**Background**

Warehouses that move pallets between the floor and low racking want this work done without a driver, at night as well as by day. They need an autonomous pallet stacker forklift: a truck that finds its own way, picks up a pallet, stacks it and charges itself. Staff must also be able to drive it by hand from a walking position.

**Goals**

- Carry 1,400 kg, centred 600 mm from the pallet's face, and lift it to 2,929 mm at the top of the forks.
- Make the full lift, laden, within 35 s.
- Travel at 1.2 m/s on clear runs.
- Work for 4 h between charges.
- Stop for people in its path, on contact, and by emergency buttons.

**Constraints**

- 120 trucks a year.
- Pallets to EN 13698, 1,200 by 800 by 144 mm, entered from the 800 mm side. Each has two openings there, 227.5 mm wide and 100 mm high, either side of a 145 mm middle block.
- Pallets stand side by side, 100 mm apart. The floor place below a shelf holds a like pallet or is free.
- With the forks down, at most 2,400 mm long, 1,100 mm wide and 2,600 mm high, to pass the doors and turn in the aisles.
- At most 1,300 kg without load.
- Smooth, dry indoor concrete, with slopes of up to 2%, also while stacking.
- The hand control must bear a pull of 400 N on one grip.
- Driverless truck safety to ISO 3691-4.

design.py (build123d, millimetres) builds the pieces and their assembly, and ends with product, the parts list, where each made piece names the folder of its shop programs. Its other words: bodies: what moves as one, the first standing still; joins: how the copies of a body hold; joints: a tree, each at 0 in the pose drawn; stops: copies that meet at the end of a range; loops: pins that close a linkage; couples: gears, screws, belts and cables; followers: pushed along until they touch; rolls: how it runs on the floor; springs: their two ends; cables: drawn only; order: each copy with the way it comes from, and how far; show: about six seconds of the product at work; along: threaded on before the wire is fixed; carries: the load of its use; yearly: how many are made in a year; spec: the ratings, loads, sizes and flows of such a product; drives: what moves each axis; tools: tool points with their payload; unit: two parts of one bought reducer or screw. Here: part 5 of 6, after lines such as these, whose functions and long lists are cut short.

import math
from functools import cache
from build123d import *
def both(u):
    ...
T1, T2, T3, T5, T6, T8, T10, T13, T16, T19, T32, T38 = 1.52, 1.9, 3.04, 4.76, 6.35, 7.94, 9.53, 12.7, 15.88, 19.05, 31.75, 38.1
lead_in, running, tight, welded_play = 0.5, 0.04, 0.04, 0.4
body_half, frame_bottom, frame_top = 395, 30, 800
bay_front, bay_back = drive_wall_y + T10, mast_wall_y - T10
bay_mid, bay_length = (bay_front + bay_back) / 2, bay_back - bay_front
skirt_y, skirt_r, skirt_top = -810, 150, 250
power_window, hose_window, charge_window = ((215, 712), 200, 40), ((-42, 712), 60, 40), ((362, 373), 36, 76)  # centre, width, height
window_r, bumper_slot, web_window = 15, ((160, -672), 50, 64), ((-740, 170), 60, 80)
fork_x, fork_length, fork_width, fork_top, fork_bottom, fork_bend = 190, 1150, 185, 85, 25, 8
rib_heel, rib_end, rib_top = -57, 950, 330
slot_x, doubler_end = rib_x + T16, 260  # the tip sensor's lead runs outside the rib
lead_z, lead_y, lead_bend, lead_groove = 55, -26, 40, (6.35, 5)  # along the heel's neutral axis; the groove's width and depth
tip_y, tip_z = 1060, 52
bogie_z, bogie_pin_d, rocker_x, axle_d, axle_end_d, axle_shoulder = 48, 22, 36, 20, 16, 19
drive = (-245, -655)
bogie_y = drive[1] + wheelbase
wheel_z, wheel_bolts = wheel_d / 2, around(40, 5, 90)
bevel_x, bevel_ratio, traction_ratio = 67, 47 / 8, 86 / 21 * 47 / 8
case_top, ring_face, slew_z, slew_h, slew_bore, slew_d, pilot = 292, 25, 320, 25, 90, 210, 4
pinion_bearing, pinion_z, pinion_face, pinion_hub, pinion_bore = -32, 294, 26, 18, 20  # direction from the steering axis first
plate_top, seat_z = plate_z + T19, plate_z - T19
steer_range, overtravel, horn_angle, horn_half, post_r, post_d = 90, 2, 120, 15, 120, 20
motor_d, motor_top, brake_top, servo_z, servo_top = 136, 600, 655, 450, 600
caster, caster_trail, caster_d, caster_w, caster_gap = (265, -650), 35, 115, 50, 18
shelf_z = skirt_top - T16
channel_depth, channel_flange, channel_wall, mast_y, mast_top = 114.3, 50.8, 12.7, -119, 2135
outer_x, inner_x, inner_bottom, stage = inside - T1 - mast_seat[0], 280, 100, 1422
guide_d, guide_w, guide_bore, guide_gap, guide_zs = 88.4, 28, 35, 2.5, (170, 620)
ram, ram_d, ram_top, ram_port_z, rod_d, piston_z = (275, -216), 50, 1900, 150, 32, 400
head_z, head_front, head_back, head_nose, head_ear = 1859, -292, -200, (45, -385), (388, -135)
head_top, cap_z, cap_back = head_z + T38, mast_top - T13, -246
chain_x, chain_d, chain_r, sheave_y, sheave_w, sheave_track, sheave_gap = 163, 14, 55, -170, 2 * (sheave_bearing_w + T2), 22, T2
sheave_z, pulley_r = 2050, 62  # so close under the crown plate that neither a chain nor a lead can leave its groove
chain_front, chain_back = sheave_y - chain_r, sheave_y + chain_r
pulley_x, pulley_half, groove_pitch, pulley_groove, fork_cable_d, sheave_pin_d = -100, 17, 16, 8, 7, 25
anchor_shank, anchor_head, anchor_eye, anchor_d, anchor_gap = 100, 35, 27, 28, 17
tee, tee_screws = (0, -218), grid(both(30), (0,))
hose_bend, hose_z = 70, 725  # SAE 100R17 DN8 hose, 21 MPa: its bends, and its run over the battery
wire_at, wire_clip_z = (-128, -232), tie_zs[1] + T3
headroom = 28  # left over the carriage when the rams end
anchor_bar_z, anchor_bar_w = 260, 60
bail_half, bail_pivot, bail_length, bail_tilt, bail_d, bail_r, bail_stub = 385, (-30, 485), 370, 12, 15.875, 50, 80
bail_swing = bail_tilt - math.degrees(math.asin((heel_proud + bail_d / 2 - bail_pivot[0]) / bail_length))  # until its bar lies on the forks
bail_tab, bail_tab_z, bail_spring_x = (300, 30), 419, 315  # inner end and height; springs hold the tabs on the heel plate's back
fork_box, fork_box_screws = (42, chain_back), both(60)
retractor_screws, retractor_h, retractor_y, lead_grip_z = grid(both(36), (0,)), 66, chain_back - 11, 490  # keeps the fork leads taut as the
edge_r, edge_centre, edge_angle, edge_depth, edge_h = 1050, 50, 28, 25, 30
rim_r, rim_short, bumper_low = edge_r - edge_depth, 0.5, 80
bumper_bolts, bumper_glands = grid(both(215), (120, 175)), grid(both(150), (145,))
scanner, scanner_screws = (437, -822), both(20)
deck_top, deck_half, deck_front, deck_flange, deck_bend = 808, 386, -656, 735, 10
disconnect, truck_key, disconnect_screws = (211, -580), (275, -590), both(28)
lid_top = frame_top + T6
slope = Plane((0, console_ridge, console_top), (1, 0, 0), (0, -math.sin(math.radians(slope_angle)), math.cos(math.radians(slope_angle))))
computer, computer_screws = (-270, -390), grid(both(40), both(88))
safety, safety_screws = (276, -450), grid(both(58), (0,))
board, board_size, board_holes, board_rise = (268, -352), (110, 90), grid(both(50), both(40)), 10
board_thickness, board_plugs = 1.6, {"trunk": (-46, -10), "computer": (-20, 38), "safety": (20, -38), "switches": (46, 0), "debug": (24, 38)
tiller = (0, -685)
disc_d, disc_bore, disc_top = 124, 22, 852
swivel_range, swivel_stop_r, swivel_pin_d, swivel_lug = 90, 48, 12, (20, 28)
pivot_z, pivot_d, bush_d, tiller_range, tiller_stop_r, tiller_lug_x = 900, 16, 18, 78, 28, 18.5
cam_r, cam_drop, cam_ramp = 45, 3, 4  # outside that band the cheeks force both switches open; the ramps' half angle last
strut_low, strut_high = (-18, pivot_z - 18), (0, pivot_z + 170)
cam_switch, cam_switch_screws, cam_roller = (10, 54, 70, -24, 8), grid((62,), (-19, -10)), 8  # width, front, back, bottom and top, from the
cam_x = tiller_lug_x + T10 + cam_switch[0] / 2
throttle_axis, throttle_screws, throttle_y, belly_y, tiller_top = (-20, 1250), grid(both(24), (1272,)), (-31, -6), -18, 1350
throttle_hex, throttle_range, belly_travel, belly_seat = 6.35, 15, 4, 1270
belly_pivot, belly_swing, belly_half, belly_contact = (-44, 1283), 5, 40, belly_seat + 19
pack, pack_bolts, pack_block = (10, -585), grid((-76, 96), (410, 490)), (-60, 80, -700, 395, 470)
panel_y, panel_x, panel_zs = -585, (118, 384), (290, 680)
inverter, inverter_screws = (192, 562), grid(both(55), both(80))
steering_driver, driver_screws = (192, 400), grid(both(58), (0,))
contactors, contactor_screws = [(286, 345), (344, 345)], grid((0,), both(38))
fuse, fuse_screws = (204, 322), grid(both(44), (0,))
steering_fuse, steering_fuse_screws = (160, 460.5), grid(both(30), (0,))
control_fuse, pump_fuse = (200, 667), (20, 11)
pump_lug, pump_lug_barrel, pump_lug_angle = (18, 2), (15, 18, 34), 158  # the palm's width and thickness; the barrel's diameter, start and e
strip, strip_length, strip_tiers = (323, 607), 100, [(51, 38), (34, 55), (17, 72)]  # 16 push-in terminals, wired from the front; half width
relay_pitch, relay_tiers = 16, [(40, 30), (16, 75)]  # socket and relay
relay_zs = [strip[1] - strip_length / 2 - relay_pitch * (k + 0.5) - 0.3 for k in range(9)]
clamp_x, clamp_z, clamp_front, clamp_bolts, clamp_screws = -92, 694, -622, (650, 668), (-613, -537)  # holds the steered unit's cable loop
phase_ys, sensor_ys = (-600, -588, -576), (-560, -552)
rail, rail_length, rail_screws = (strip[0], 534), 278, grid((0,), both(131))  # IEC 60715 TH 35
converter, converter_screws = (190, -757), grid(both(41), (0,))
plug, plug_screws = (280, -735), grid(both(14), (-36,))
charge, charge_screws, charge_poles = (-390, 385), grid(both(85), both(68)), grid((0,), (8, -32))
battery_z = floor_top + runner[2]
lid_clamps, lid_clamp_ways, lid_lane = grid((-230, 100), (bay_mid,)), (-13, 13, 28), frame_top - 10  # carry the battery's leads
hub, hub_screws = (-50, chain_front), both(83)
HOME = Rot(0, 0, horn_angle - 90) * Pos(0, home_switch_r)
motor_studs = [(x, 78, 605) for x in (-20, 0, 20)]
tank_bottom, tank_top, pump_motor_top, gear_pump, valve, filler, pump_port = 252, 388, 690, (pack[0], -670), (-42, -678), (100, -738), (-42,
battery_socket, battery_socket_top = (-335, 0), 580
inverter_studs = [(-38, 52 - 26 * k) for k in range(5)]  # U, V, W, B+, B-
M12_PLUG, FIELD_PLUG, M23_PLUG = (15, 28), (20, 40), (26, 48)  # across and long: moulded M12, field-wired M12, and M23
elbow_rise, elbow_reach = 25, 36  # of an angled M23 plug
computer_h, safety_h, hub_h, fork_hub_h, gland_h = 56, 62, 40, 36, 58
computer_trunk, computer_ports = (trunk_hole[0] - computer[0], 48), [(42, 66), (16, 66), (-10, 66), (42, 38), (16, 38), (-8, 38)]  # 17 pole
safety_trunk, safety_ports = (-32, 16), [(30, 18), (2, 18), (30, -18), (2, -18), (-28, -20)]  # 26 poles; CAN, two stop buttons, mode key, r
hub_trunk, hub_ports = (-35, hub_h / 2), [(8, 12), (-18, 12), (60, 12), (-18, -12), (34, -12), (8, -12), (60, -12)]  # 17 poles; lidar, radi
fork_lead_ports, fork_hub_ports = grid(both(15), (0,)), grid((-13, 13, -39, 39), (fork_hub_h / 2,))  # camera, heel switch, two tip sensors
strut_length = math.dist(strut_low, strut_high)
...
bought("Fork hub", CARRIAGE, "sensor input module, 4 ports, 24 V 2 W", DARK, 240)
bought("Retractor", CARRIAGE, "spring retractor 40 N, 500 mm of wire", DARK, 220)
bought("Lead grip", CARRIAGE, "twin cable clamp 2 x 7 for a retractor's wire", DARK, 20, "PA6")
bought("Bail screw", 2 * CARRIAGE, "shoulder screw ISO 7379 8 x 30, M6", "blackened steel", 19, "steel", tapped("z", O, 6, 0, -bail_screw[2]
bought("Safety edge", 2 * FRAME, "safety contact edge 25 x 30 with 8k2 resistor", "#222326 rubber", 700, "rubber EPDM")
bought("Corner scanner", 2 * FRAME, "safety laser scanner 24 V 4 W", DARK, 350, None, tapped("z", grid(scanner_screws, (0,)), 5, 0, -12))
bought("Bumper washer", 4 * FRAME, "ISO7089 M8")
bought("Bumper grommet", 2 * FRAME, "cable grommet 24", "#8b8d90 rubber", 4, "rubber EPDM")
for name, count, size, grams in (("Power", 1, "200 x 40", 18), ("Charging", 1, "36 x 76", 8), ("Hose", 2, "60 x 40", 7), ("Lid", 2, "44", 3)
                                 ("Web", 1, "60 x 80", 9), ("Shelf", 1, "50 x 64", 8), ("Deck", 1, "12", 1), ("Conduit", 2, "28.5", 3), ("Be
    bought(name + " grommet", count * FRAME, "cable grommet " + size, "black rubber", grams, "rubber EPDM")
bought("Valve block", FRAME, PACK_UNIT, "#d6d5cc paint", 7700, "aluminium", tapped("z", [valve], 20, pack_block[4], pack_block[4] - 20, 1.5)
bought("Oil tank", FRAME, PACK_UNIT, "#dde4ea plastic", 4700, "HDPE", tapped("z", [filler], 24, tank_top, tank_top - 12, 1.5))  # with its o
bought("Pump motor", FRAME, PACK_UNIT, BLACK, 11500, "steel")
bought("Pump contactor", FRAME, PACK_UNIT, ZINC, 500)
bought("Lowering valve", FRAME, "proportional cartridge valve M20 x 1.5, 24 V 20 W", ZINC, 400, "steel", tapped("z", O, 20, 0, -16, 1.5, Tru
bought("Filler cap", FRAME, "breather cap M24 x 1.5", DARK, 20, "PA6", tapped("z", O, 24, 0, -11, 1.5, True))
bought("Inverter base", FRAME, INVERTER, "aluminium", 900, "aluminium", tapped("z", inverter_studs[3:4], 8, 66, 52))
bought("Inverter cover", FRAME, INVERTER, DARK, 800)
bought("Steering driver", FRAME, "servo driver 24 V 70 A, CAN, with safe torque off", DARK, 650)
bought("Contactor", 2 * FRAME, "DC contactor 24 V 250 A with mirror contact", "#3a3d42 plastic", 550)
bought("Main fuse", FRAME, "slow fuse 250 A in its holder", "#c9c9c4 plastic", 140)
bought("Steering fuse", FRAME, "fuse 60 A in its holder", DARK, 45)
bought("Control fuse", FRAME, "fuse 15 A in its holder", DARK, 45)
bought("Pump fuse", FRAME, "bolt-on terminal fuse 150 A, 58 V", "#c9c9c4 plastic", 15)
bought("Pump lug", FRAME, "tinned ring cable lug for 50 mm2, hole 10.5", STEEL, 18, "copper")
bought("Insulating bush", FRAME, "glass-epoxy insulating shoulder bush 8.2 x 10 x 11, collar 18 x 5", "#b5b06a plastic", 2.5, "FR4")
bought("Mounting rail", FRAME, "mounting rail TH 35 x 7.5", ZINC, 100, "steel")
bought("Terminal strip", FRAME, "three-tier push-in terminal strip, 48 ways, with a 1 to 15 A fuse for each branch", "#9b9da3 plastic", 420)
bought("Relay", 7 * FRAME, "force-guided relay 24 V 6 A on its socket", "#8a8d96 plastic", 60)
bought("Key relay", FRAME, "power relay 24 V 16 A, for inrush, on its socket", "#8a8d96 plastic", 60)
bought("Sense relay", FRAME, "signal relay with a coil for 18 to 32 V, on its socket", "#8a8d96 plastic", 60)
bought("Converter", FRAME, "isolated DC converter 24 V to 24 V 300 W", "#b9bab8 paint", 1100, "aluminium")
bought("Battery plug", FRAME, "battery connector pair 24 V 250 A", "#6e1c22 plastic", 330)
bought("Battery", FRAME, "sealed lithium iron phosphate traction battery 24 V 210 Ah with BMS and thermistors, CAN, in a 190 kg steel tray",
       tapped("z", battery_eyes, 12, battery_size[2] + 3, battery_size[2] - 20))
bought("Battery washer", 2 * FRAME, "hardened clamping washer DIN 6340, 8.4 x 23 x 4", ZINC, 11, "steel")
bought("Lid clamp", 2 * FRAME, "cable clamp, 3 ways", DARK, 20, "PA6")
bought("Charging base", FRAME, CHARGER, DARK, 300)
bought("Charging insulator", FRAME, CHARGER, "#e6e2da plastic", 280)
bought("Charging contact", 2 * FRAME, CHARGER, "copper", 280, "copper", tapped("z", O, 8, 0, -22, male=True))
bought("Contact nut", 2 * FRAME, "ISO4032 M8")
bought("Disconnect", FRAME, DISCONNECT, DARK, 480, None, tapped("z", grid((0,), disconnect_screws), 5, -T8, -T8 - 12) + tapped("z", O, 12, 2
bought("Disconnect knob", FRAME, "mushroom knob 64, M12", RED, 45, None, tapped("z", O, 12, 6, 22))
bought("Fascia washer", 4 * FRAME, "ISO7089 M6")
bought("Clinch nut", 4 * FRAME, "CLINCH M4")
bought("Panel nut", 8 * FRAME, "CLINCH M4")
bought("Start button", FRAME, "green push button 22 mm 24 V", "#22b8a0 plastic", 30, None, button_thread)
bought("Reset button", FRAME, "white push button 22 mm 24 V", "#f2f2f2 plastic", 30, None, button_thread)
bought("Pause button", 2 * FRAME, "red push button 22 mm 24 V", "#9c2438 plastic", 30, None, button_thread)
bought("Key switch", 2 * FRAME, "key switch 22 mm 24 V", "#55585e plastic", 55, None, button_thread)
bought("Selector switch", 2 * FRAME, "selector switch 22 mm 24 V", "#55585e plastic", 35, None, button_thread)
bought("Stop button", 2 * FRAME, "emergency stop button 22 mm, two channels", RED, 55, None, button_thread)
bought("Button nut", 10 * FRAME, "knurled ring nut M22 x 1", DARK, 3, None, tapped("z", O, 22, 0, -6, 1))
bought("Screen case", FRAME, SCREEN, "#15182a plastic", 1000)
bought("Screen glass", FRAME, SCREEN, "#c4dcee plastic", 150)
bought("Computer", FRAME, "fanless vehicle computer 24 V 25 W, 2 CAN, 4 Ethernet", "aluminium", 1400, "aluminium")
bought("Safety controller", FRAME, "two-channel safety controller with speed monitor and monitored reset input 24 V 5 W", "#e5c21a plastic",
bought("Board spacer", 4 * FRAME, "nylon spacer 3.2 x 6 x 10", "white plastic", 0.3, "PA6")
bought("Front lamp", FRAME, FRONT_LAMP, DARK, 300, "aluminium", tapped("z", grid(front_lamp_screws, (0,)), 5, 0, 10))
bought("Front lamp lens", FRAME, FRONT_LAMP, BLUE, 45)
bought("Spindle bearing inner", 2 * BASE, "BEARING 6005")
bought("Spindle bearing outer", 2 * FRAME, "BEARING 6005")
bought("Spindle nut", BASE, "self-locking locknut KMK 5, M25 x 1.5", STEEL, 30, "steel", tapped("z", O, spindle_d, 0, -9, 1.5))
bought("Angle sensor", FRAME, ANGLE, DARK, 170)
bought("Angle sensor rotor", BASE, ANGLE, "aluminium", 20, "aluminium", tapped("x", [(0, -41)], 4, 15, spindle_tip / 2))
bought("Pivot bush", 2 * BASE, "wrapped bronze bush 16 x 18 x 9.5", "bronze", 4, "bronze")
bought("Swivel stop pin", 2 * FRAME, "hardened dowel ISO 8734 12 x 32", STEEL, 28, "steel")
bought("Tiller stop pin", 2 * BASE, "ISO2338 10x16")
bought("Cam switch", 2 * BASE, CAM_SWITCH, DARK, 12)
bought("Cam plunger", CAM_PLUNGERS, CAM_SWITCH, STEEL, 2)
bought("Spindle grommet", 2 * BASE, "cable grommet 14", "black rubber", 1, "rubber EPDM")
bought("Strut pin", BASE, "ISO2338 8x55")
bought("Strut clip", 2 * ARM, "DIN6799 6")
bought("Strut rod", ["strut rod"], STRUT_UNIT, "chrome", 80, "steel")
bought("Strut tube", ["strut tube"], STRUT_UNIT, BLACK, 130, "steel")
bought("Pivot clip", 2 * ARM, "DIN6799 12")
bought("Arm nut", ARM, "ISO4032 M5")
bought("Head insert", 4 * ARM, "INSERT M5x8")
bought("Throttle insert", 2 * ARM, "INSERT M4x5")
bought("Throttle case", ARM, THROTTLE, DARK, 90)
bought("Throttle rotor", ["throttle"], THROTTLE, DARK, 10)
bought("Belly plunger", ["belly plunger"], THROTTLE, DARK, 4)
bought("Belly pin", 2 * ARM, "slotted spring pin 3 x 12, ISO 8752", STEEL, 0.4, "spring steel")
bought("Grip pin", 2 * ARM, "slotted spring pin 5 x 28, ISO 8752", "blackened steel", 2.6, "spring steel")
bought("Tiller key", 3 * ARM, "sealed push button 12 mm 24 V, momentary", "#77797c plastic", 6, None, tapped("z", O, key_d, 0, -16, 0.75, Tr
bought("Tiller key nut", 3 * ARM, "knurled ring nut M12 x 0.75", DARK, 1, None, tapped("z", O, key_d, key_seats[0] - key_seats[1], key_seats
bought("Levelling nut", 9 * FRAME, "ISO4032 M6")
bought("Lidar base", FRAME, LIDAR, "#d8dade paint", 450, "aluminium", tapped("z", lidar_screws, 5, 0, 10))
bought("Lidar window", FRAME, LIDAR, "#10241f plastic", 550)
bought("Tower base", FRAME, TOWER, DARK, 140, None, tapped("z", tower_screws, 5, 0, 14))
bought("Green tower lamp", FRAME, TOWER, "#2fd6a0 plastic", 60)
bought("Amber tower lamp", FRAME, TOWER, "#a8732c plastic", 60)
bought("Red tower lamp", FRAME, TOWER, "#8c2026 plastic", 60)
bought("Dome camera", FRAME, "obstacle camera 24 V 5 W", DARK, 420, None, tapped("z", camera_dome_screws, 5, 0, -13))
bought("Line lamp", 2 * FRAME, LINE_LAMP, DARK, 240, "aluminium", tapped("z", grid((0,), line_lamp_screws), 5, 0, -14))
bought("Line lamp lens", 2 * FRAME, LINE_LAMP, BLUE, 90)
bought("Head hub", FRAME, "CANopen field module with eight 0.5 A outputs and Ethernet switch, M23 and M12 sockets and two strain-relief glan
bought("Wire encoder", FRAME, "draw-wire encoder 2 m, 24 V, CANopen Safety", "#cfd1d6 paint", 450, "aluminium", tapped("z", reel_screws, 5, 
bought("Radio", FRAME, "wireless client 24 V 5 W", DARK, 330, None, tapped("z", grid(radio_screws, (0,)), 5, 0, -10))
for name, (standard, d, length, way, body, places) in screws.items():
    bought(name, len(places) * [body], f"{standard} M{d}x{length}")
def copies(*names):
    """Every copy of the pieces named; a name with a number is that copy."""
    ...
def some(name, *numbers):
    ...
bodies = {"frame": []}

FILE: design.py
for name, (on, entry) in parts.items():
    for copy, body in zip(copies(name), on):
        bodies.setdefault(body, []).append(copy)

# ---------------------------------------------------------------- joins (welds are MAG fillets; the console and the drive cover are TIG welded)


def join(how, first, *others):
    return [[a, b, how] for a in copies(first) for b in copies(*others)]


def paired(how, first, second):
    """The copies of two pieces, in turn; each of the rarer one takes as many as fall to it."""
    a, b = copies(first), copies(second)
    count = max(len(a), len(b))
    return [[a[k * len(a) // count], b[k * len(b) // count], how] for k in range(count)]


doublers = ["Heel doubler-1", "Left lead doubler-1", "Right lead doubler-1", "Heel doubler-2"]
joins = [
    *join("weld", "Drive bulkhead", "Leg", "Battery floor", "Left side plate", "Right side plate", "Cross bar", "Battery stop", "Centre web", "Drive seat", "Shelf", "Jack pad"),
    *join("weld", "Mast bulkhead", "Leg", "Battery floor", "Left side plate", "Right side plate", "Cross bar", "Battery stop"),
    *join("weld", "Left side plate", "Jack pad-1"), *join("weld", "Right side plate", "Jack pad-2"), *join("weld", "Skirt", "Left side plate", "Right side plate", "Centre web", "Shelf"),
    *join("weld", "Drive seat", "Left side plate", "Centre web"), *join("weld", "Shelf", "Centre web", "Right side plate"), *paired("weld", "Leg", "Leg cheek"), *paired("weld", "Leg", "Fork rest"),
    *join("weld", "Outer upright", "Mast foot", "Head beam", "Head cap"), *paired("weld", "Outer upright", "Mast seat"), *join("weld", "Head face", "Head beam", "Head cap"), *join("weld", "Conduit", "Outer upright-1"),
    *join("weld", "Crown plate", "Left inner upright", "Right inner upright", "Sheave lug", "Crown gusset"), *join("weld", "Inner tie", "Left inner upright", "Right inner upright"),
    *join("weld", "Left inner upright", "Crown gusset-1", *some("Roller stub", 1, 2)), *join("weld", "Right inner upright", "Crown gusset-2", *some("Roller stub", 3, 4)),
    *join("weld", "Carriage cheek-1", *some("Roller stub", 5, 6)), *join("weld", "Carriage cheek-2", *some("Roller stub", 7, 8)),
    *join("weld", "Heel plate", "Fork", "Fork rib", "Carriage cheek"), *join("weld", "Anchor bar", "Carriage cheek"), *paired("weld", "Fork", "Fork rib"), *paired("weld", "Fork", "Tip plate"),
    *paired("weld", "Knee plate", "Fork rib"), *paired("weld", "Knee plate", "Fork"), *paired("weld", "Knee plate", "Carriage cheek"), *join("weld", "Heel plate", "Knee plate", "Switch lug"),
    *paired("weld", "Heel back", "Fork rib"), *paired("weld", "Heel back", "Knee plate"), *paired("weld", "Heel back", "Carriage cheek"), *paired("weld", "Fork", "Tip cheek"),
    *join("weld", "Fork rib-2", *some("Lead keeper", 1, 2, 3)), *join("weld", "Fork rib-3", *some("Lead keeper", 4, 5, 6)), *join("weld", "Heel bail", "Bail tab", "Bail vane"),
    *[[other, copy, "weld"] for k, copy in enumerate(doublers) for other in (f"Fork rib-{k + 1}", f"Fork-{k // 2 + 1}", "Heel plate-1")],
    *join("weld", "Bumper bottom", "Bumper back", "Bumper post", "Bumper rim-1"), *join("weld", "Bumper top", "Bumper back", "Bumper post", "Bumper rim-2"),
    *join("weld", "Console shell", "Console back", "Left console side", "Right console side", "Console niche"), *join("weld", "Console back", "Left console side", "Right console side"), *join("weld", "Scanner base", "Scanner bracket"),
    *join("weld", "Drive cover", "Cover top"), *paired("weld", "Outer upright", "Guard lug"),
    *join("weld", "Tiller disc", "Tiller spindle", "Tiller lug", "Swivel lug"), *join("weld", "Tiller arm", "Tiller cheek"),
    *[[f"Rocker-{2 * k + a}", f"Roller axle-{2 * k + b}", "press"] for k in (0, 1) for a in (1, 2) for b in (1, 2)],
    *paired("press", "Roller axle", "Roller bearing inner"), *paired("press", "Roller hub", "Roller bearing outer"), *paired("press", "Roller stub", "Guide roller inner"), *paired("press", "Sheave", "Sheave bearing outer"),
    *join("press", "Drive plate", "Stop post"), *join("press", "Gear case", "Ring dowel"), *join("press", "Ring gear", "Ring dowel"), *join("press", "Stop ring", "Stop ring pin"),
    *join("press", "Tiller housing", "Spindle bearing outer", "Swivel stop pin"), *join("press", "Tiller spindle", "Spindle bearing inner"), *join("press", "Traction rotor", "Motor pinion"),  # the last is a light fit; its key carries the torque
    *paired("press", "Tiller lug", "Pivot bush"), *paired("press", "Tiller lug", "Tiller stop pin"), *join("press", "Tiller lug", "Strut pin"), *join("press", "Tiller spindle", "Spindle grommet"), *join("press", "Head front", "Belly pin"), *join("press", "Grip spine", "Grip pin"),
    *join("press", "Head front", "Head insert", "Throttle insert"),  # knurled inserts, melted in
    *join("press", "Console niche", "Clinch nut"), *join("press", "Console shell", "Panel nut"),
    *join("press", "Skirt", "Bumper grommet"), *join("press", "Drive bulkhead", "Power grommet", "Charging grommet", "Hose grommet-1"), *join("press", "Mast bulkhead", "Hose grommet-2"),
    *join("press", "Battery lid", "Lid grommet"), *join("press", "Console back", "Trunk grommet"), *join("press", "Head cap", "Lidar grommet"),
    *join("press", "Centre web", "Web grommet"), *join("press", "Shelf", "Shelf grommet"), *join("press", "Deck", "Deck grommet"), *join("press", "Conduit", "Conduit grommet"), *join("press", "Head beam", "Beam grommet"),
    *join("snap", "Mounting rail", "Terminal strip", "Relay", "Key relay", "Sense relay"),
    *paired("glue", "Bumper rim", "Safety edge"), *join("glue", "Number sign", "Head face-2"), *join("glue", "Name plate", "Bumper back"), *join("glue", "Nose plate", "Fascia"),
]

# ---------------------------------------------------------------- axes

X, Y, Z = WAYS["+x"], WAYS["+y"], WAYS["+z"]
place_of = lambda location: tuple(location.position)


def hinge(name, on, at, axis, moves=None, **more):
    return {"name": name, "type": "hinge", "on": on, "moves": moves or name, "at": at, "axis": axis, **more}


def slide(name, on, moves, at, axis, low, high, **more):
    return {"name": name, "type": "slide", "on": on, "moves": moves, "at": at, "axis": axis, "range": [low, high], **more}


strut_way = (0, (strut_high[0] - strut_low[0]) / strut_length, (strut_high[1] - strut_low[1]) / strut_length)
joints = [
    hinge("steering", "frame", (*drive, slew_z + slew_h / 2), Z, "drive unit", range=both(steer_range)),
    hinge("traction", "drive unit", (*drive, wheel_z), (-1, 0, 0), "drive wheel"),
    hinge("bevel shaft", "drive unit", (drive[0] + bevel_x, drive[1], 228), Z),
    hinge("traction rotor", "drive unit", (*drive, 500), Z),
    hinge("steering pinion", "frame", place_of(SERVO * Pos(0, 0, plate_top)), Z),
    hinge("steering rotor", "frame", place_of(SERVO * Pos(0, 0, servo_z + 55)), Z),
    slide("lift", "frame", "inner mast", (0, mast_y, guide_zs[1]), Z, 0, stage),
    slide("forks", "inner mast", "carriage", (0, mast_y, guide_zs[0]), Z, 0, stage + headroom),
    *[hinge(name, "inner mast", (x, sheave_y, sheave_z), X) for name, x in zip([*SHEAVES, "cable pulley"], (*both(chain_x), pulley_x))],
    *[hinge(name, on, place_of(p * Pos(0, 0, guide_w / 2)), X) for name, on, p in zip(GUIDES, 4 * MAST + 4 * CARRIAGE, guides)],
    hinge("heel bail", "carriage", (0, *bail_pivot), X, range=[-bail_swing, 0], holds_by="load"),
    *[hinge(name, "frame", (x, bogie_y, bogie_z), X, range=both(5), holds_by="load") for name, x in zip(BOGIES, FORK_XS)],  # free, with no stops: the range is what sills ask
    *[hinge(name, on, spot, X) for name, on, spot in zip(ROLLERS, each_of(BOGIES, 2), roller_spots)],
    hinge("caster", "frame", (*caster, shelf_z - 20), Z),
    *[hinge(name, "caster", (caster[0] + x, caster[1] + caster_trail, caster_d / 2), X) for name, x in zip(CASTER_WHEELS, caster_wheel_xs)],
    hinge("tiller swivel", "frame", (*tiller, deck_top - 20), Z, "tiller base", range=both(swivel_range)),
    hinge("tiller", "tiller base", (*tiller, pivot_z), X, range=[0, tiller_range], holds_by="hand"),  # let go, the gas spring stands it upright
    hinge("strut rod", "tiller base", place_of(STRUT), X),
    *[slide(name, "tiller base", name, place_of(HEAD * Pos(x, cam_switch[1])), Y, -cam_drop - 1, 1) for name, x in zip(CAM_PLUNGERS, both(cam_x))],  # sprung inside its switch
    slide("strut", "strut rod", "strut tube", place_of(STRUT * Pos(0, 0, 100)), strut_way, -40, 4),  # the gas spring's own stroke, of which the tiller uses 31
    hinge("throttle", "tiller", place_of(TILLER * Pos(0, *throttle_axis)), X, range=both(throttle_range), holds_by="hand"),
    hinge("belly button", "tiller", place_of(TILLER * Pos(0, *belly_pivot)), X, range=[-belly_swing, 0], holds_by="hand"),
    slide("belly plunger", "tiller", "belly plunger", place_of(TILLER * Pos(0, belly_y, belly_seat)), Z, -belly_travel, 0),  # sprung inside its unit, and switching after 1.5
]

# ---------------------------------------------------------------- order of assembly


def put(way, travel, *names):
    return {"put": copies(*names), "from": WAYS.get(way, way), "travel": travel}


def drive_in(*names):
    return [put(screws[name][3], screws[name][2] + 5, name) for name in names]


def group(name, *steps):
    return {"group": name, "steps": [s for step in steps for s in (step if isinstance(step, list) else [step])]}


def rings(name, *numbers):
    return some(name + " inner", *numbers) + some(name + " outer", *numbers)


def bogie(k):
    """Two rollers with their bearings and spacers on stepped axles, pressed between two rockers."""
    first = 2 * k + 1
    return [*[group(f"roller {n}", {"put": [f"Roller hub-{n}", f"Roller tyre-{n}"]}, put("+x", 90, f"Roller axle-{n}"), put("-x", 30, *rings("Roller bearing", 2 * n - 1)), put("+x", 30, *rings("Roller bearing", 2 * n)),
                    put("-x", 15, f"Roller spacer-{2 * n - 1}"), put("+x", 15, f"Roller spacer-{2 * n}")) for n in (first, first + 1)],
            group(BOGIES[k], {"put": [f"Rocker-{first}"]}, put("+x", 20, f"@roller {first}"), put("+x", 20, f"@roller {first + 1}"), put("+x", 20, f"Rocker-{first + 1}")),
            put("-z", 90, "@" + BOGIES[k]), put(("-x", "+x")[k], 130, f"Bogie pin-{k + 1}")]


def fork(k):
    """A skin with its ribs, of which the inner one has the lead's keepers on it, and then its doublers and tip."""
    left, right = 2 * k + 1, 2 * k + 2
    inner, outer = (right, left) if k == 0 else (left, right)
    return [group(f"keeper rib {k + 1}", {"put": [f"Fork rib-{inner}"]}, put(("+x", "-x")[k], 20, *some("Lead keeper", *range(3 * k + 1, 3 * k + 4)))),
            group(f"fork {k + 1}", {"put": [f"Fork-{k + 1}"]}, put("-z", 330, f"@keeper rib {k + 1}"), put("-y", 50, f"Knee plate-{k + 1}"), put("-z", 330, f"Fork rib-{outer}"),
                  put("-x", 30, doublers[left - 1]), put("+x", 30, doublers[right - 1]), put("-z", 60, f"Tip plate-{k + 1}", *some("Tip cheek", left, right)))]


def side_pads(first):
    """Four stubs, each with its pad screwed in from outside and its lock screw from inside."""
    left, right, lock = (first, first + 1), (first + 2, first + 3), "Mast pad screw" if first == 1 else "Carriage pad screw"
    return [*[put(way, 35, *some(name, *numbers)) for name in ("Roller stub", "Side pad") for way, numbers in (("-x", left), ("+x", right))], put("+x", 35, *some(lock, 1, 2)), put("-x", 35, *some(lock, 3, 4))]


def anchors(*numbers):
    return [group(f"anchor {n}", {"put": [f"Chain anchor-{n}"]}, put("+x", 35, f"Anchor pin-{n}"), put("-y", 15, f"Anchor clip-{n}"), put("-z", 95, f"Anchor nut-{n + 4}")) for n in numbers] + [
        *[put("+z", 90, f"@anchor {n}") for n in numbers], put("-z", 75, *some("Anchor nut", *numbers)), put("-z", 60, *some("Anchor locknut", *numbers))]


order = group(
    "truck",
    {"put": ["Drive bulkhead-1"]}, put("-z", 60, "Leg"), put("+z", 60, "Mast bulkhead"), put("+z", 730, "Battery floor"), put("+z", 60, "Leg cheek"), put("+z", 10, "Fork rest"),
    put("-x", 80, "Cross bar-1"), put("+x", 80, "Cross bar-2", "Battery stop"), put("-x", 30, "Left side plate"), put("+x", 30, "Right side plate"),
    put("-z", 20, "Jack pad"), put("-y", 30, "Centre web"), put("-y", 200, "Skirt"), put("+z", 600, "Shelf"), put("+z", 500, "Drive seat"),
    put("+y", 20, "Power grommet", "Charging grommet", "Hose grommet"), put("+x", 20, "Web grommet"), put("+z", 25, "Shelf grommet"),
    *[{"put": [copy], "path": [[0, 0, 15], [0, y, 0], [-790, 0, 0]]} for copy, y in zip(copies("Battery runner"), (60, -60))], drive_in("Runner screw"),
    bogie(0), bogie(1), drive_in("Bogie set screw"),
    put("-z", 220, "Caster shim"), put("-z", 230, "Caster plate", "Caster fork", "Caster wheel"), drive_in("Caster bolt"),
    group("wheel gear", {"put": copies("Gear case", "Wheel shaft", "Bevel shaft", "Input bearing", "Wheel shaft bearing", "Wheel shaft seal", "Bevel shaft bearing")},
          put("-x", 130, "Drive rim", "Drive tyre"), drive_in("Wheel bolt"), put("+z", 40, "Ring gear"), put("+z", 45, "Ring dowel")),
    group("servo", {"put": copies("Gearhead case", "Gearhead carrier", "Servo case", "Servo stator", "Servo rotor")}, put(tuple(Vector(1, 0, 0).rotate(Axis.Z, pinion_bearing + 10)), 20, "Pinion key")),

    group("stool", {"put": ["Stop ring-1"]}, put("+z", 20, "Stop ring pin"), put("+z", 50, "Motor stool"), drive_in("Stop ring screw")),
    group("motor", {"put": copies("Traction motor case", "Traction stator", "Traction rotor", "Traction motor bearing")}, put("+x", 20, "Motor key"),
          put("-z", 45, "Motor pinion"),  # it comes loose with the gearbox, and is pressed on while the shaft's bare top end can stand on the anvil
          put("+z", 90, "Brake flange", "Brake disc", "Brake armature", "Brake magnet"), drive_in("Brake screw"), put("+z", 30, "Motor encoder"), drive_in("Encoder screw")),
    group("drive", {"put": ["Drive plate-1"]}, put("+z", 30, "Stop post", "Home switch"), drive_in("Home switch screw"), put("-z", 30, "Slewing outer ring", "Slewing inner ring"), drive_in("Slewing bolt"),
          put("+z", 90, "@servo"), drive_in("Gearhead bolt"), put("-z", 50, "Steering pinion"), put("-z", 15, "Pinion washer"), drive_in("Pinion screw"),
          put("-z", 50, "@wheel gear"), put("+z", 280, "@stool"), drive_in("Stool bolt"), put("+z", 340, "@motor"), drive_in("Motor bolt")),
    put("+z", 820, "@drive"), drive_in("Drive plate bolt"), put((-0.6, -0.8, 0), 40, "Gear guard"), drive_in("Front guard screw", "Side guard screw"),
    put("-y", 20, "Loop bracket"), drive_in("Loop bracket screw"), put("+z", 20, "Loop clamp"), drive_in("Loop clamp screw"),
    group("carriage", {"put": ["Heel plate-1"]}, fork(0), fork(1), put("-z", 260, "@fork 1"), put("-z", 260, "@fork 2"),
          put("-y", 50, "Switch lug"), put("-y", 60, "Carriage cheek"), put("-z", 125, "Heel back"), put("-y", 90, "Anchor bar"), side_pads(5),
          put("-x", 40, *rings("Guide roller", 5, 6)), put("+x", 40, *rings("Guide roller", 7, 8)), anchors(3, 4), put("+z", 30, "Fork hub", "Retractor"), drive_in("Fork hub screw"),
          put("-y", 30, "Pallet camera"), drive_in("Camera screw"), put("+x", 25, "Heel switch"), put("+x", 40, "Sensor nut-3"), put("-y", 25, "Tip sensor"), put("-y", 45, *some("Sensor nut", 1, 2)),
          group("bail", {"put": ["Heel bail-1"]}, put("-y", 15, "Bail tab", "Bail vane"), put("+x", 30, "Bail lug-1"), put("-x", 30, "Bail lug-2")),
          put("+z", 560, "@bail") | {"turn": {"at": (0, -T13, bail_tab_z - bail_tab[1] / 2), "axis": X, "angle": 8}}, drive_in("Bail lug screw"),
          put("-y", 30, "Bail spring"), put("-y", 50, "Bail screw")),
    *[group(SHEAVES[k], {"put": [f"Sheave-{k + 1}"]}, put("-x", 25, f"Sheave spacer-{2 * k + 1}"), put("+x", 25, f"Sheave spacer-{2 * k + 2}"),
            put("-x", 25, *rings("Sheave bearing", 2 * k + 1)), put("+x", 25, *rings("Sheave bearing", 2 * k + 2))) for k in (0, 1)],
    group("inner mast", {"put": ["Crown plate-1"]}, *[put("-z", 30, copy) for copy in copies("Sheave lug")], put("-z", 30, "Left inner upright", "Right inner upright"), put("-y", 70, "Inner tie", "Crown gusset"),
          side_pads(1), put("-x", 40, *rings("Guide roller", 1, 2)), put("+x", 40, *rings("Guide roller", 3, 4)),
          *[put("-y", 130, "@" + name) for name in SHEAVES], put("-y", 90, *some("Sheave spacer", 5, 6, 7, 8)), put("-y", 130, "Cable pulley"),
          put("+x", 140, "Long sheave pin"), put("-x", 75, "Short sheave pin"), drive_in("Sheave set screw"), put("-z", 620, "@carriage"), drive_in("Carriage stop screw")),
    group("scanner head", {"put": ["Scanner base-1"]}, put("+z", 30, "Scanner bracket"),
          group("lidar", {"put": ["Levelling plate-1"]}, put("+z", 20, "Lidar base", "Lidar window"), drive_in("Lidar screw", "Levelling screw"),
                put("-z", 30, *some("Levelling nut", 1, 2, 3)), put("-z", 25, *some("Levelling nut", 4, 5, 6))), put("+z", 30, "@lidar"), put("-z", 15, *some("Levelling nut", 7, 8, 9))),
    group("mast", {"put": ["Mast foot-1"]}, put("+z", 30, "Outer upright"), put("-x", 30, "Mast seat-1"), put("+x", 30, "Mast seat-2"), put("-x", 30, *some("Guard lug", 1, 2)), put("+x", 30, *some("Guard lug", 3, 4)), put("-y", 60, "Head beam"), put("-y", 30, "Head cap"), put("-y", 30, "Head face"), put("-y", 30, "Conduit"),
          put("-z", 20, "Conduit grommet-1"), put("+z", 20, "Conduit grommet-2"), put("+z", 45, "Beam grommet"),
          put("+z", 30, "Head hub"), drive_in("Head hub screw"), anchors(1, 2), put("+z", 30, "Hose tee"), drive_in("Tee screw"),
          put("+z", 2060, "Ram barrel", "Ram rod"), drive_in("Ram foot screw"), put("+x", 20, "Burst valve-1"), put("-x", 20, "Burst valve-2")),
    {"put": ["@mast"], "path": [[0, 0, 10], [0, 1250, 0]]}, put("+y", 100, "Mast shim"), drive_in("Foot bolt", "Left mast bolt", "Right mast bolt"),
    put("+z", 2120, "@inner mast"), drive_in("Ram head screw"), put("+z", 700, "Wire clip"), put("+z", 700, "Wire clip screw"), put("+z", 200, "Lead grip"),
    put("-z", 30, "Dome camera", "Wire encoder"), put("-z", 30, "Line lamp", "Line lamp lens"), drive_in("Beam screw"), put("-y", 60, "Radio"), drive_in("Radio screw"),
    put("-y", 80, "Tower base", "Green tower lamp", "Amber tower lamp", "Red tower lamp"), drive_in("Tower screw"), put("+z", 30, "@scanner head"), drive_in("Scanner base bolt"), put("+z", 25, "Lidar grommet"), put("-y", 10, "Number sign"),
    group("panel", {"put": ["Drive panel-1"]}, put("-y", 30, "Inverter base", "Inverter cover"), put("-y", 30, "Steering driver", "Contactor", "Main fuse", "Steering fuse", "Control fuse", "Mounting rail"),
          drive_in("Inverter screw", "Device screw", "Rail screw"), put("-y", 20, "Terminal strip", "Relay", "Key relay", "Sense relay", "Pump fuse"),
          put("-y", 20, "Pump lug"), put("-y", 20, "Insulating bush"), drive_in("Pump fuse screw")),
    put("-y", 300, "Panel spacer"), put("-y", 240, "@panel"), drive_in("Panel bolt"),
    group("power pack", {"put": copies("Valve block", "Oil tank", "Pump motor", "Pump contactor")}, put("+z", 30, "Lowering valve", "Filler cap")),
    put("-y", 310, "@power pack"), put("-y", 300, *some("Pack bolt", 1, 2)), put("-y", 25, *some("Pack bolt", 3, 4)), put("-y", 110, "Converter", "Battery plug"), drive_in("Shelf screw"),
    group("charging plate", {"put": copies("Charging base", "Charging insulator", "Charging contact")}, put("-x", 30, "Contact nut")), put("+x", 40, "@charging plate"), drive_in("Charging plate screw"),
    group("head", {"put": ["Head front-1"]}, put("+y", 40, "Head insert", "Throttle insert"), put("+y", 50, "Throttle case", "Throttle rotor", "Belly plunger"), drive_in("Throttle screw"),
          put("+z", 45, "Belly button"), put("-x", 20, "Belly pin-1"), put("+x", 20, "Belly pin-2"),
          put("+x", 130, "Throttle shaft"), put("-x", 35, "Left butterfly"), put("+x", 35, "Right butterfly"), drive_in("Left butterfly screw", "Right butterfly screw"),
          group("grips", {"put": ["Grip spine-1"]}, put("-x", 100, "Grip-1"), put("+x", 100, "Grip-2"), put("+y", 35, "Grip pin")), put("+y", 30, "@grips")),
    group("head back", {"put": ["Head back-1"]}, put("+y", 30, "Tiller key"), put("-y", 40, "Tiller key nut")),
    group("arm", {"put": ["Tiller arm-1"]}, put("-x", 20, "Tiller cheek-1"), put("+x", 20, "Tiller cheek-2"), put("-z", 170, "Strut rod", "Strut tube"), put("+x", 75, "Strut axle"), put("-y", 15, "Strut clip-1"), put("+y", 15, "Strut clip-2")),
    group("spindle", {"put": ["Tiller spindle-1"]}, put("+z", 20, "Tiller disc"), put("+z", 20, "Tiller lug"), put("-z", 10, "Swivel lug"), put("-x", 15, "Pivot bush-1"), put("+x", 15, "Pivot bush-2"),
          put("+z", 15, "Spindle grommet-2"), put("+z", 80, "@arm"), put("+x", 90, "Pivot pin"), put("-y", 25, "Pivot clip-1"), put("+y", 25, "Pivot clip-2"), put("-x", 25, "Tiller stop pin-1"), put("+x", 25, "Tiller stop pin-2"), put("+x", 70, "Strut pin-1"),
          *[put("+y", 25, f"Cam switch-{k}", f"Cam plunger-{k}") for k in (1, 2)], drive_in("Left cam screw", "Right cam screw")),
    group("front lamp", {"put": ["Lamp bracket-1"]}, put("+z", 20, "Front lamp", "Front lamp lens"), drive_in("Front lamp screw")),
    group("deck", {"put": ["Deck-1"]}, put("-z", 40, "Disconnect"), drive_in("Disconnect screw"), put("+z", 20, "Disconnect knob"), put("+z", 50, "Key switch-2"), put("-z", 40, "Button nut-10"),
          put("+z", 15, "Deck grommet"), put("+z", 70, "Tiller housing"), put("+z", 25, "Swivel stop pin"), put("+z", 20, *rings("Spindle bearing", 2)), put("-z", 20, *rings("Spindle bearing", 1)), put("+z", 20, "@front lamp"), drive_in("Housing bolt"),
          put("+z", 130, "@spindle"), put("-z", 45, "Spindle nut"), put("-z", 45, "Angle sensor", "Angle sensor rotor"), drive_in("Sensor screw", "Collar screw"), put("-z", 15, "Spindle grommet-1"),
          put("+z", 330, "Tiller dome"), drive_in("Dome screw"), put("-y", 50, "@head"), put("+y", 50, "@head back"), put("-y", 10, "Arm nut"), drive_in("Head screw", "Arm bolt")),
    put("+z", 110, "@deck"), drive_in("Deck bolt"), {"put": ["Fascia-1"], "path": [[0, -30, 0], [0, 0, -3], [0, -160, 0]]}, put("-y", 10, "Fascia washer"), drive_in("Fascia screw"), put("-y", 10, "Nose plate"),
    group("bumper", {"put": ["Bumper bottom-1"]}, put("+z", 30, "Bumper back", "Bumper post", "Bumper rim-1"),
          group("upper tier", {"put": ["Bumper top-1"]}, put("-z", 30, "Bumper rim-2")), put("+z", 30, "@upper tier"),
          put("-y", 30, "Safety edge"), put("-x", 90, "Corner scanner-1"), put("+x", 90, "Corner scanner-2"), drive_in("Corner scanner screw"), put("-y", 10, "Name plate")),
    put("-y", 150, "@bumper"), put("-y", 10, "Bumper washer"), drive_in("Bumper bolt"), put("-y", 20, "Bumper grommet"),
    group("console", {"put": ["Console shell-1"]}, put(tuple(-slope.z_dir), 10, "Panel nut"), group("niche", {"put": ["Console niche-1"]}, put("+y", 10, "Clinch nut")), put("-z", 290, "@niche"),
          put("-x", 40, "Left console side"), put("+x", 40, "Right console side"), put("+y", 20, "Console back"), put("+y", 10, "Trunk grommet"),
          put("+z", 50, "Stop button"), put("-z", 42, *some("Button nut", 8, 9)), put("-y", 40, "Screen case", "Screen glass"), drive_in("Screen screw")),
    group("lid", {"put": ["Battery lid-1"]}, put("+z", 20, "Computer", "Safety controller", "Board spacer", "Lid grommet"), drive_in("Controller screw"), put("+z", 20, "CAN board"), drive_in("Board screw"),
          put("-z", 20, "Lid clamp"), drive_in("Lid clamp screw")),
    {"put": ["@lid"], "path": [[0, 0, 110], [0, -12, 0], [0, 0, 450]]}, put("-y", 150, "Mast guard"), drive_in("Mast guard screw"),  # the lid passes in front of the guard's lugs
    put("+z", 560, "@console"), drive_in("Lid screw"),
    group("left switches", {"put": ["Left switch panel-1"]}, put(slope_way, 50, "Start button", "Reset button", "Pause button"), put(tuple(-slope.z_dir), 42, *some("Button nut", 1, 2, 3, 4))),
    group("right switches", {"put": ["Right switch panel-1"]}, put(slope_way, 50, "Key switch-1", "Selector switch"), put(tuple(-slope.z_dir), 42, *some("Button nut", 5, 6, 7))),
    put(slope_way, 50, "@left switches"), put(slope_way, 50, "@right switches"), drive_in("Switch panel screw"),
    put("-x", 760, "Battery"), put("+z", 10, "Battery washer"), drive_in("Battery bolt"), put("-x", 20, "Battery door"), drive_in("Door screw"),
    group("cover", {"put": ["Drive cover-1"]}, put("+z", 20, "Cover top")), put("-y", 250, "@cover"), drive_in("Left cover screw", "Right cover screw"),
)["steps"]

# ---------------------------------------------------------------- chains
#
# Supply, two-wire and isolated from the frame:
#   battery rail  24 V, 250 A  battery's socket, plug, main fuse, disconnect, line contactor (50 mm2) to the inverter's B+ stud; from there through a 150 A bolt-on fuse (50 mm2) to the
#                              pump contactor, and through a 60 A fuse (10 mm2) to the steering driver; the bolt-on fuse's screw is insulated from fuse and lug
#   charging      24 V, 100 A  contact plate, charge contactor (50 mm2), main fuse; the contactor closes after the handshake with the battery's BMS
#   control rail  24 V, 12 A   a short 10 mm2 tap on the disconnect's output stud, 15 A control fuse, key relay (2.5 mm2), terminal strip, isolated converter, and back to the strip,
#                              where each branch has its fuse; the truck key carries only the key relay's coil, behind a 2 A fuse
#   CAN           computer (terminated), CAN board, safety controller, console trunk, terminal strip, BMS, tiller unit, angle sensor, inverter, steering driver (terminated);
#                 the computer's second bus runs up the mast trunk to the head hub
# Loads, each with its driver or input and its cable:
#   traction motor 1.5 kW, 200 A peak   inverter U, V, W; three 25 mm2 leads in a loop over the steering axis
#   motor encoder, thermistor           one lead in that loop to the inverter's signal plug; the encoder's second channel goes on to the strip and the safety trunk
#   brake 1.2 A                         inverter's brake output by the strip, through relay 5 in one pole and relay 6 in the other; its lead lies in that loop
#   steering servo 750 W, 65 A peak     steering driver; a 3 x 10 mm2 power lead and an encoder lead
#   pump motor 3 kW, 130 A laden        pump contactor, three 50 mm2 leads; relay 1 switches its coil from the CAN board's OUT1, through the thermal switch in the motor
#   lowering valve 0.8 A                metered by the inverter's proportional output through the strip; relay 2, from OUT2, in one pole and relay 7 in the other
#   line contactor, charge contactor    relay 3 from OUT3, relay 4 from OUT4; the front lamp hangs on the strip
#   pressure switch                     IN3. The rams hold 1.5 MPa with empty forks and 0.5 when the forks are hung up; under 0.9 OUT2 drops and lowering ends before the chains run slack
#   key relay                           IN4
#   charging plate live                 the sense relay's coil lies between the charge contactor's input (1 A fuse in the strip) and battery minus; its dry contact puts the converter's 24 V on IN5
#   selectors                           IN1 and IN2; screen, start and pause buttons: computer
#   throttle, lift, lower and horn keys tiller unit, on CAN
#   signal tower, line lamps            head hub: outputs 1 to 3 the lamps, 4 the buzzer, which is the horn, on a five-core lead; 5 and 6 the line lamps
#   lidar, dome camera, radio, wire encoder   head hub, on the mast trunk from the computer; the trunk is drawn in bare-ended, and takes a field-wired 17-pole M23 plug at each end
#   pallet camera, heel switch, tip sensors   fork hub, on two chain-rated leads from the head hub's glands over the cable pulley, which the retractor keeps taut;
#                                       these and the tip sensors' leads are drawn in bare-ended, and take field-wired plugs at the fork hub
# Stop circuit:
#   inputs of the safety controller     stop buttons, mode key and reset button on their own M12 plugs; by the 25-core safety trunk, on a 26-pole M23 plug, the edges, corner scanners,
#                                       belly switch, both cam switches, motor encoder, home switch and the mirror contacts of relays and contactors; fork height by CANopen Safety
#   channel 1                           feeds the coils of relays 3, 2 and 5: line contactor (travel, steering and pump), one pole of the lowering valve, one pole of the brake
#   channel 2                           gives safe torque off at inverter and steering driver, and feeds the coils of relays 1, 7 and 6: pump contactor, and the other pole of valve and brake
#   coil returns                        relays 1 to 4 each by an output of its own, relays 5, 6 and 7 straight to the converter's minus, so that neither channel can feed the other
#   reset                               only by pressing and letting go the reset button, never over CAN; a contact that stays shut, or two cam switches that differ, bar it
#   speed                               held to 0.3 m/s by hand, forks first or with the forks over 300; the scanners take their wide fields whenever the home switch loses the horn
#   travel by hand                      only with the tiller pulled down 50 to 72 degrees, where the belly button is ahead of the bumper; outside it the cams force both switches open


def cable(d, *way, finish="black rubber", radius=None):
    """A run from corner to corner, each rounded; a body's name holds for the corners after it."""
    body, corners = "frame", []
    for item in way:
        if isinstance(item, str):
            body = item
        else:
            corners.append((body, Vector(item)))
    headings = [(b - a).normalized() for (_, a), (_, b) in zip(corners, corners[1:])]
    through = [(*corners[0], headings[0])]
    for (body, corner), before, after in zip(corners[1:], headings, headings[1:]):
        reach = (radius or 3.5 * d) * math.tan(math.radians(before.get_angle(after)) / 2)
        for spot, heading in ((corner - before * reach, before), (corner + after * reach, after)):
            if (spot - through[-1][1]).length > 1:
                through.append((body, spot, heading))
    through.append((*corners[-1], headings[-1]))
    return {"d": d, "finish": finish, "through": [[body, tuple(spot), tuple(heading)] for body, spot, heading in through]}


def lead(spot, x=0, y=0, z=0):
    """A terminal, and the corner that lies so far out from it."""
    return [Vector(spot), Vector(spot) + Vector(x, y, z)]


def into(spot, x=0, y=0, z=0):
    return lead(spot, x, y, z)[::-1]


def over_sheave(d, x, start_z, end_z, **more):
    return cable(d, (x, chain_front, start_z), "inner mast", (x, chain_front, sheave_z + chain_r), (x, chain_back, sheave_z + chain_r), "carriage", (x, chain_back, end_z), radius=chain_r, **more)


def panel_spot(device, x, z, high):
    return Vector(device[0] + x, panel_y - high, device[1] + z)


HEAVY, PHASE, SERVO_LEAD, TRUNK, MULTI, SIGNAL, PAIR, HOSE = 13, 9, 14, 12, 8, 6, 4, 14  # outer diameters
PLUS = "#8e1f1c rubber"
stud_u, stud_v, stud_w, stud_plus, stud_minus = [panel_spot(inverter, *spot, 66) for spot in inverter_studs]
pump_fuse_out = (pump_lug_seat * Pos(pump_lug_barrel[2], 0, pump_lug_barrel[0] / 2 - lead_in)).position
line_in, line_out, charge_out, charge_in = [panel_spot(spot, x, 0, 64) for spot in contactors for x in both(13)]
fuse_out, fuse_in = [panel_spot(fuse, x, 0, 34) for x in both(22)]
steering_in, steering_out = [panel_spot(steering_fuse, x, 0, 24) for x in both(12)]
control_in, control_out = [panel_spot(control_fuse, x, 0, 24) for x in both(12)]
disconnect_in, disconnect_out = [Vector(disconnect[0] + x, disconnect[1] - 27, deck_top - 81) for x in both(17)]
pump_minus, pump_plus = [Vector(pack[0] + 68, pack[1], z) for z in (560, 620)]
pump_in, pump_out = [Vector(pack[0] + 84, pack[1] - 93, z) for z in (560, 590)]
plug_minus, plug_plus = [Vector(plug[0] + x, plug[1], skirt_top + 80) for x in both(12)]
charge_plus, charge_minus = [Vector(body_half - 17, charge[0] - 4, charge[1] + z) for y, z in charge_poles]
inverter_pin = lambda k: panel_spot(inverter, 34, 28 - 14 * k, 68)
driver_pin = lambda row, k: panel_spot(steering_driver, 15 + 13 * k, 26 - 40 * row, 58)
terminal = lambda k, x=0: panel_spot(strip, x, strip_length * (7.5 - k) / 16, max(high for half, high in strip_tiers if abs(x) < half))
relay_pin = lambda k, x: panel_spot((rail[0], relay_zs[k - 1]), x, 0, relay_tiers[0][1])  # 8 is the key relay, 9 the sense relay
window_z, floor_z, behind_panel = power_window[0][1], skirt_top + 20, panel_y + 35
top_lane = clamp_z + 10
computer_port = lambda k: Vector(*computer, lid_top + computer_h + M12_PLUG[1]) + Vector(computer_ports[k])
safety_port = lambda k: Vector(*safety, lid_top + safety_h + M12_PLUG[1]) + Vector(safety_ports[k])
hub_port = lambda k: Vector(*hub, head_top + hub_h + M12_PLUG[1]) + Vector(hub_ports[k])
fork_port = lambda k: Vector(fork_box[0] + fork_hub_ports[k][0], fork_box[1] + 22 + (M12_PLUG, FIELD_PLUG)[k > 1][1], fork_hub_z + fork_hub_ports[k][1])
computer_elbow, safety_elbow = [Vector(*place, lid_top + high + elbow_rise) + Vector(x, y + elbow_reach) for place, high, (x, y) in ((computer, computer_h, computer_trunk), (safety, safety_h, safety_trunk))]
hub_inlet = Vector(hub[0] + hub_trunk[0], hub[1] - 24 - M23_PLUG[1], head_top + hub_trunk[1])
board_port = lambda name, y=0: Vector(board) + Vector(board_plugs[name]) + Vector(0, y, lid_top + board_rise + board_thickness + 1)
tail = lambda place, length=24: [(place * Pos(0, 0, z)).position for z in (-40, -40 - length)]
service_loop = lambda place: (place.position.X - math.copysign(24, place.position.X), -335, 1015) if place.position.Z < 1000 else (place.position.X, -420, 915)  # so that a switch panel lifts off
on_tiller = lambda x, y, z: (tiller[0] + x, tiller[1] + y, z)
on_drive = lambda x, y, z: (drive[0] + x, drive[1] + y, z)
servo_plugs = [(SERVO * Pos(x, 0, servo_top + 10)).position + Vector(0, y, 0) for x, y in zip(both(13), (12, 9))]
fork_hub_z = anchor_bar_z + T19
lead_x = fork_x - slot_x - lead_groove[1] / 2
battery_pin = lambda y: Vector(battery_socket[0], bay_mid + y, battery_z + battery_socket_top)
motor_loop = lambda x, z, y: ["drive unit", on_drive(x, 0, z), on_drive(x, 0, 705), on_drive(x / 2 - 58, 18, 735), "frame", (x / 2 - 298, y, 735), (clamp_x - 35, y, top_lane), (150, y, top_lane)]
from_strip = lambda x, shift: [panel_spot(strip, x, strip_length / 2, 24), (strip[0] + x, panel_y - 24, window_z - 8), (power_window[0][0] + shift, behind_panel, window_z), (power_window[0][0] + shift, -430, window_z + 4)]
from_cam = lambda s: ["tiller base", on_tiller(s * cam_x, 60, pivot_z + cam_switch[3]), on_tiller(s * cam_x, 60, disc_top + 8), on_tiller(s * 12, 50, disc_top + 8), on_tiller(s * 2, 3, disc_top + 14), "frame", on_tiller(s * 2, 3, 684 + 3 * s)]
to_tip = lambda s: [(s * lead_x, lead_y, rib_top + 32), (s * lead_x, lead_y, lead_z + 26), (s * lead_x, lead_y + 26, lead_z), (s * lead_x, rib_end + 22, lead_z), *into((s * fork_x, tip_y - 34, tip_z), y=-19)]
tiller_loop = ["tiller", on_tiller(12, -14, throttle_axis[1] - 18), on_tiller(12, -14, 1166), on_tiller(12, 16, 1105), on_tiller(6, 16, 990), on_tiller(0, 14, 940),
               "tiller base", on_tiller(0, 48, 922), on_tiller(0, 48, 880), on_tiller(0, -2.4, 880)]  # a slack loop: 150 of it lie between arm and spindle, and the full tilt takes 135


def from_bumper(k):
    """The leads of the left scanner and the upper edge, and then of the right scanner and the lower edge, as far as above the shelf."""
    s, (hole_x, hole_y), (gland_x, gland_z) = SIDES[k // 2], bumper_slot[0], bumper_glands[1]
    x, z, edge_z, up = s * gland_x, gland_z + (3, -4)[k % 2], (skirt_top - edge_h + 1, bumper_low + edge_h - 1)[k // 2], (hole_x - 12 + 8 * k, hole_y + 8 * k)
    start = [(s * 130, -975, edge_z), (s * 130, -970, edge_z + s * 25)] if k % 2 else [(s * (scanner[0] - 30), scanner[1] - 15, 215), (s * 350, -862, 205), (s * 260, -905, 180), (s * 160, -905, 152)]
    return [*start, (x, skirt_y - 50, z), (x, -770, z), (-40 if s < 0 else x, -735 + 8 * k, 165 - 8 * k), (*up, 165 - 8 * k), (*up, 300 - 6 * k)]


lifting = [
    *[over_sheave(chain_d, x, anchor_spots[0][2] + anchor_head, anchor_spots[2][2] + anchor_head, finish="blackened steel") for x in both(chain_x)],  # BL534 leaf chains, pinned in the anchors and drawn round
    cable(1.5, (*wire_at, head_z - 36), "inner mast", (*wire_at, wire_clip_z), finish="stainless steel"),
    cable(HOSE, (*pump_port, pack_block[4] + 22), (*pump_port, hose_z), (pump_port[0], tee[1], hose_z), (pump_port[0], tee[1], 560), (*tee, 360), (*tee, ram_port_z + 25), radius=hose_bend),
    *[cable(HOSE, (s * 17, tee[1], ram_port_z), (s * 60, tee[1], ram_port_z), (s * 140, ram[1], ram_port_z), (s * (ram[0] - ram_d / 2 - 45), ram[1], ram_port_z), radius=hose_bend) for s in SIDES],
    *[over_sheave(fork_cable_d, pulley_x + x, head_top + gland_h, lead_grip_z) for x in both(groove_pitch / 2)],
]
power = [
    *[cable(HEAVY, *lead(battery_pin(y), z=lid_lane - battery_pin(y).Z), (x, bay_mid + y, lid_lane), (x, bay_front + 30, window_z - 3), (x, behind_panel, window_z - 3),
          (pole.X, behind_panel, floor_z), (pole.X, plug[1] + 25, floor_z), finish=finish) for x, y, pole, finish in zip((262, 286), lid_clamp_ways, (plug_minus, plug_plus), ("black rubber", PLUS))],
    cable(SIGNAL, *lead(battery_pin(lid_clamp_ways[2]), z=lid_lane - battery_pin(0).Z), (302, bay_mid + lid_clamp_ways[2], lid_lane), (302, bay_front + 30, window_z), (302, behind_panel, window_z),
          (352, -604, 692), *into(terminal(0, 43), y=1, z=11)),
    cable(HEAVY, *lead(plug_plus, z=61), (253, -692, 369), *into(fuse_in, y=-33, z=21), finish=PLUS, radius=40),
    cable(HEAVY, *lead(fuse_out, -2, -41, 50), (186, -717, 559), *into(disconnect_in, y=-65, z=-69), radius=40),
    cable(HEAVY, *lead(disconnect_out, 12, -56, -68), (257, -716, 557), *into(line_in, -4, -25, 55), radius=40),
    cable(HEAVY, *lead(line_out, -18, -45, 63), (246, -704, 475), *into(stud_plus + Vector(8, 5, 0), 31, -21, -22), radius=40),
    cable(HEAVY, *lead(stud_minus, 15, -53, -27), (210, -717, 454), *into(plug_minus, z=83), radius=40),
    cable(HEAVY, pump_fuse_out, pump_in, finish=PLUS),
    cable(HEAVY, pump_out + Vector(-4, 5.5, 0), (80, -636, 595), pump_plus + Vector(-3, -6, 0), finish=PLUS),
    cable(HEAVY, pump_minus + Vector(-3, -4, -4), (114, -637, 524), stud_minus + Vector(-8, 4, 0)),
    cable(SIGNAL, *lead(stud_minus + Vector(8, 5, 0), 12, -8, -22), (191, -665, 457), *into(driver_pin(0, 0), y=-29)),
    cable(SIGNAL, *lead(stud_plus + Vector(-6, 5, -5), -12, -9, -15), (137, -657, 496), *into(steering_in, y=-39), finish=PLUS),
    cable(SIGNAL, *lead(steering_out, y=-62), (195, -674, 444), *into(driver_pin(0, 1), y=-28), finish=PLUS),
    cable(HEAVY, *lead(fuse_out + Vector(8, 4, 0), 38, -31, -5), (277, -672, 316), *into(charge_out, -28, -12, -15), finish=PLUS, radius=40),
    cable(HEAVY, charge_plus, (352, behind_panel + 10, charge_plus.Z), (338, behind_panel + 10, floor_z), (331, -676, floor_z), *into(charge_in, -7, -25, -15), finish=PLUS, radius=40),
    cable(HEAVY, charge_minus, (358, behind_panel + 28, charge_minus.Z), (312, behind_panel + 14, floor_z + 3), (307, -634, floor_z + 3), (plug[0] + 16, plug[1] + 25, 286)),
    cable(SIGNAL, *lead(disconnect_out + Vector(0, 7, -5), -10, -15, -14), (203, -636, 688), *into(control_in, y=-18), finish=PLUS),
    cable(PAIR, *lead(control_out, y=-15), (256, -636, 626), (282, -636, 472), *into(relay_pin(8, -34), y=-15), finish=PLUS),
    cable(SIGNAL, *lead(plug_minus + Vector(12, -14, 0), z=103), (315, -704, 536), *into(terminal(15), y=-29)),
    cable(MULTI, *lead((converter[0], converter[1], skirt_top + 178), z=33), (255, -730, 531), *into(terminal(14, -26), y=-49)),
    cable(SIGNAL, *lead(charge_in + Vector(5, 4, 5), 1, -1, 28), (368, -651, 518), *into(terminal(15, 43), y=-21), finish=PLUS),  # to the sense relay's fuse
]
drives = [
    *[cable(PHASE, "drive unit", on_drive(x, y, z), on_drive(x, y, 690 + 10 * k), on_drive(x - 30, y - 70, 745 + 10 * k), (-200, -668 + 12 * k, 745 + 10 * k), "frame",
          (clamp_x - 35, phase_ys[k], top_lane), (stud.X - 41 - 11 * k, phase_ys[k], top_lane), *into(stud + Vector(-8, 6, 0), -33 - 11 * k)) for k,
          ((x, y, z), stud) in enumerate(zip(motor_studs[::-1], (stud_u, stud_v, stud_w)))],
    cable(SIGNAL, *motor_loop(0, brake_top + 28, sensor_ys[0]), (194, -649, 640), *into(inverter_pin(0), y=-53)),
    cable(SIGNAL, *motor_loop(-44, brake_top, sensor_ys[1]), (234, -638, 662), (280, -650, 520), *into(relay_pin(5, -34), y=-34)),
    cable(2.5, *lead(relay_pin(5, 35), y=-12), *into(relay_pin(6, 35), y=-12), radius=relay_pitch / 2),
    cable(SERVO_LEAD, *lead(servo_plugs[0], y=70), (-55, -635, top_lane - 2), (138, -634, top_lane - 2), (177, -664, 627), (201, -695, 461), *into(driver_pin(1, 0), y=-57)),
    cable(SIGNAL, *lead(servo_plugs[1], y=66), (-50, -646, top_lane - 2), (152, -647, top_lane - 2), (199, -700, 628), (212, -691, 472), *into(driver_pin(1, 1), y=-25)),
    cable(PAIR, *[(DRIVE * HOME * Pos(0, y, plate_top + 4)).position for y in (8, 40)], (-321, -522, 728), (330, -522, 728), (359, -572, 703), (369, -633, 666), *into(terminal(3, 43), y=-26)),
    cable(SIGNAL, *lead(inverter_pin(1), y=-24), (251, -677, 588), *into(terminal(8, -43), y=-32)),  # encoder's second channel and safe torque off
    cable(SIGNAL, *lead(inverter_pin(3), y=-24), (248, -677, 563), *into(terminal(11, -43), y=-33)),
    cable(SIGNAL, *lead(driver_pin(0, 2), y=-23), (258, -670, 500), *into(terminal(14, -43), y=-36)),  # CAN and safe torque off
    cable(PAIR, *lead((*valve, pack_block[4] + 66), z=24), (1, -703, 549), (153, -732, 507), *into(relay_pin(2, -34), y=-45)),
    cable(2.5, *lead(relay_pin(2, 35), y=-20), (368, -635, 479), *into(relay_pin(7, 35), y=-9)),  # the valve's other pole
    cable(PAIR, *lead((pack[0] + 50, pack[1] - 116, 572), y=-16), (180, -727, 543), *into(relay_pin(1, -34), y=-45)),
    cable(PAIR, (pack[0] + 32, pack[1] - 46, 526), *into((pack[0] + 50, pack[1] - 93, 545), z=-19)),  # the motor's thermal switch, in the contactor coil's lead
    cable(PAIR, *lead((52, -687, pack_block[4] + 36), y=-50), (62, -781, 380), (78, -781, floor_z), (146, -781, floor_z), (146, -715, floor_z + 20), (230, -702, 491), *into(terminal(11, -26), y=-20)),
    cable(PAIR, *lead(panel_spot(contactors[0], -18, 29, 40), z=10), (281, -641, 479), *into(relay_pin(3, -34), y=-18)),
    cable(PAIR, *lead(panel_spot(contactors[1], 18, 29, 40), z=14), (359, -631, 466), *into(relay_pin(4, 35), y=-18)),
    *[cable(3, *lead(relay_pin(k + 1, x), y=-38 - 4 * (k // 3)), *into(terminal(13 - k // 3, x), y=-13 - 4 * (k // 3))) for k in range(9) for x in [20 + 4.5 * (k % 3)]],
]
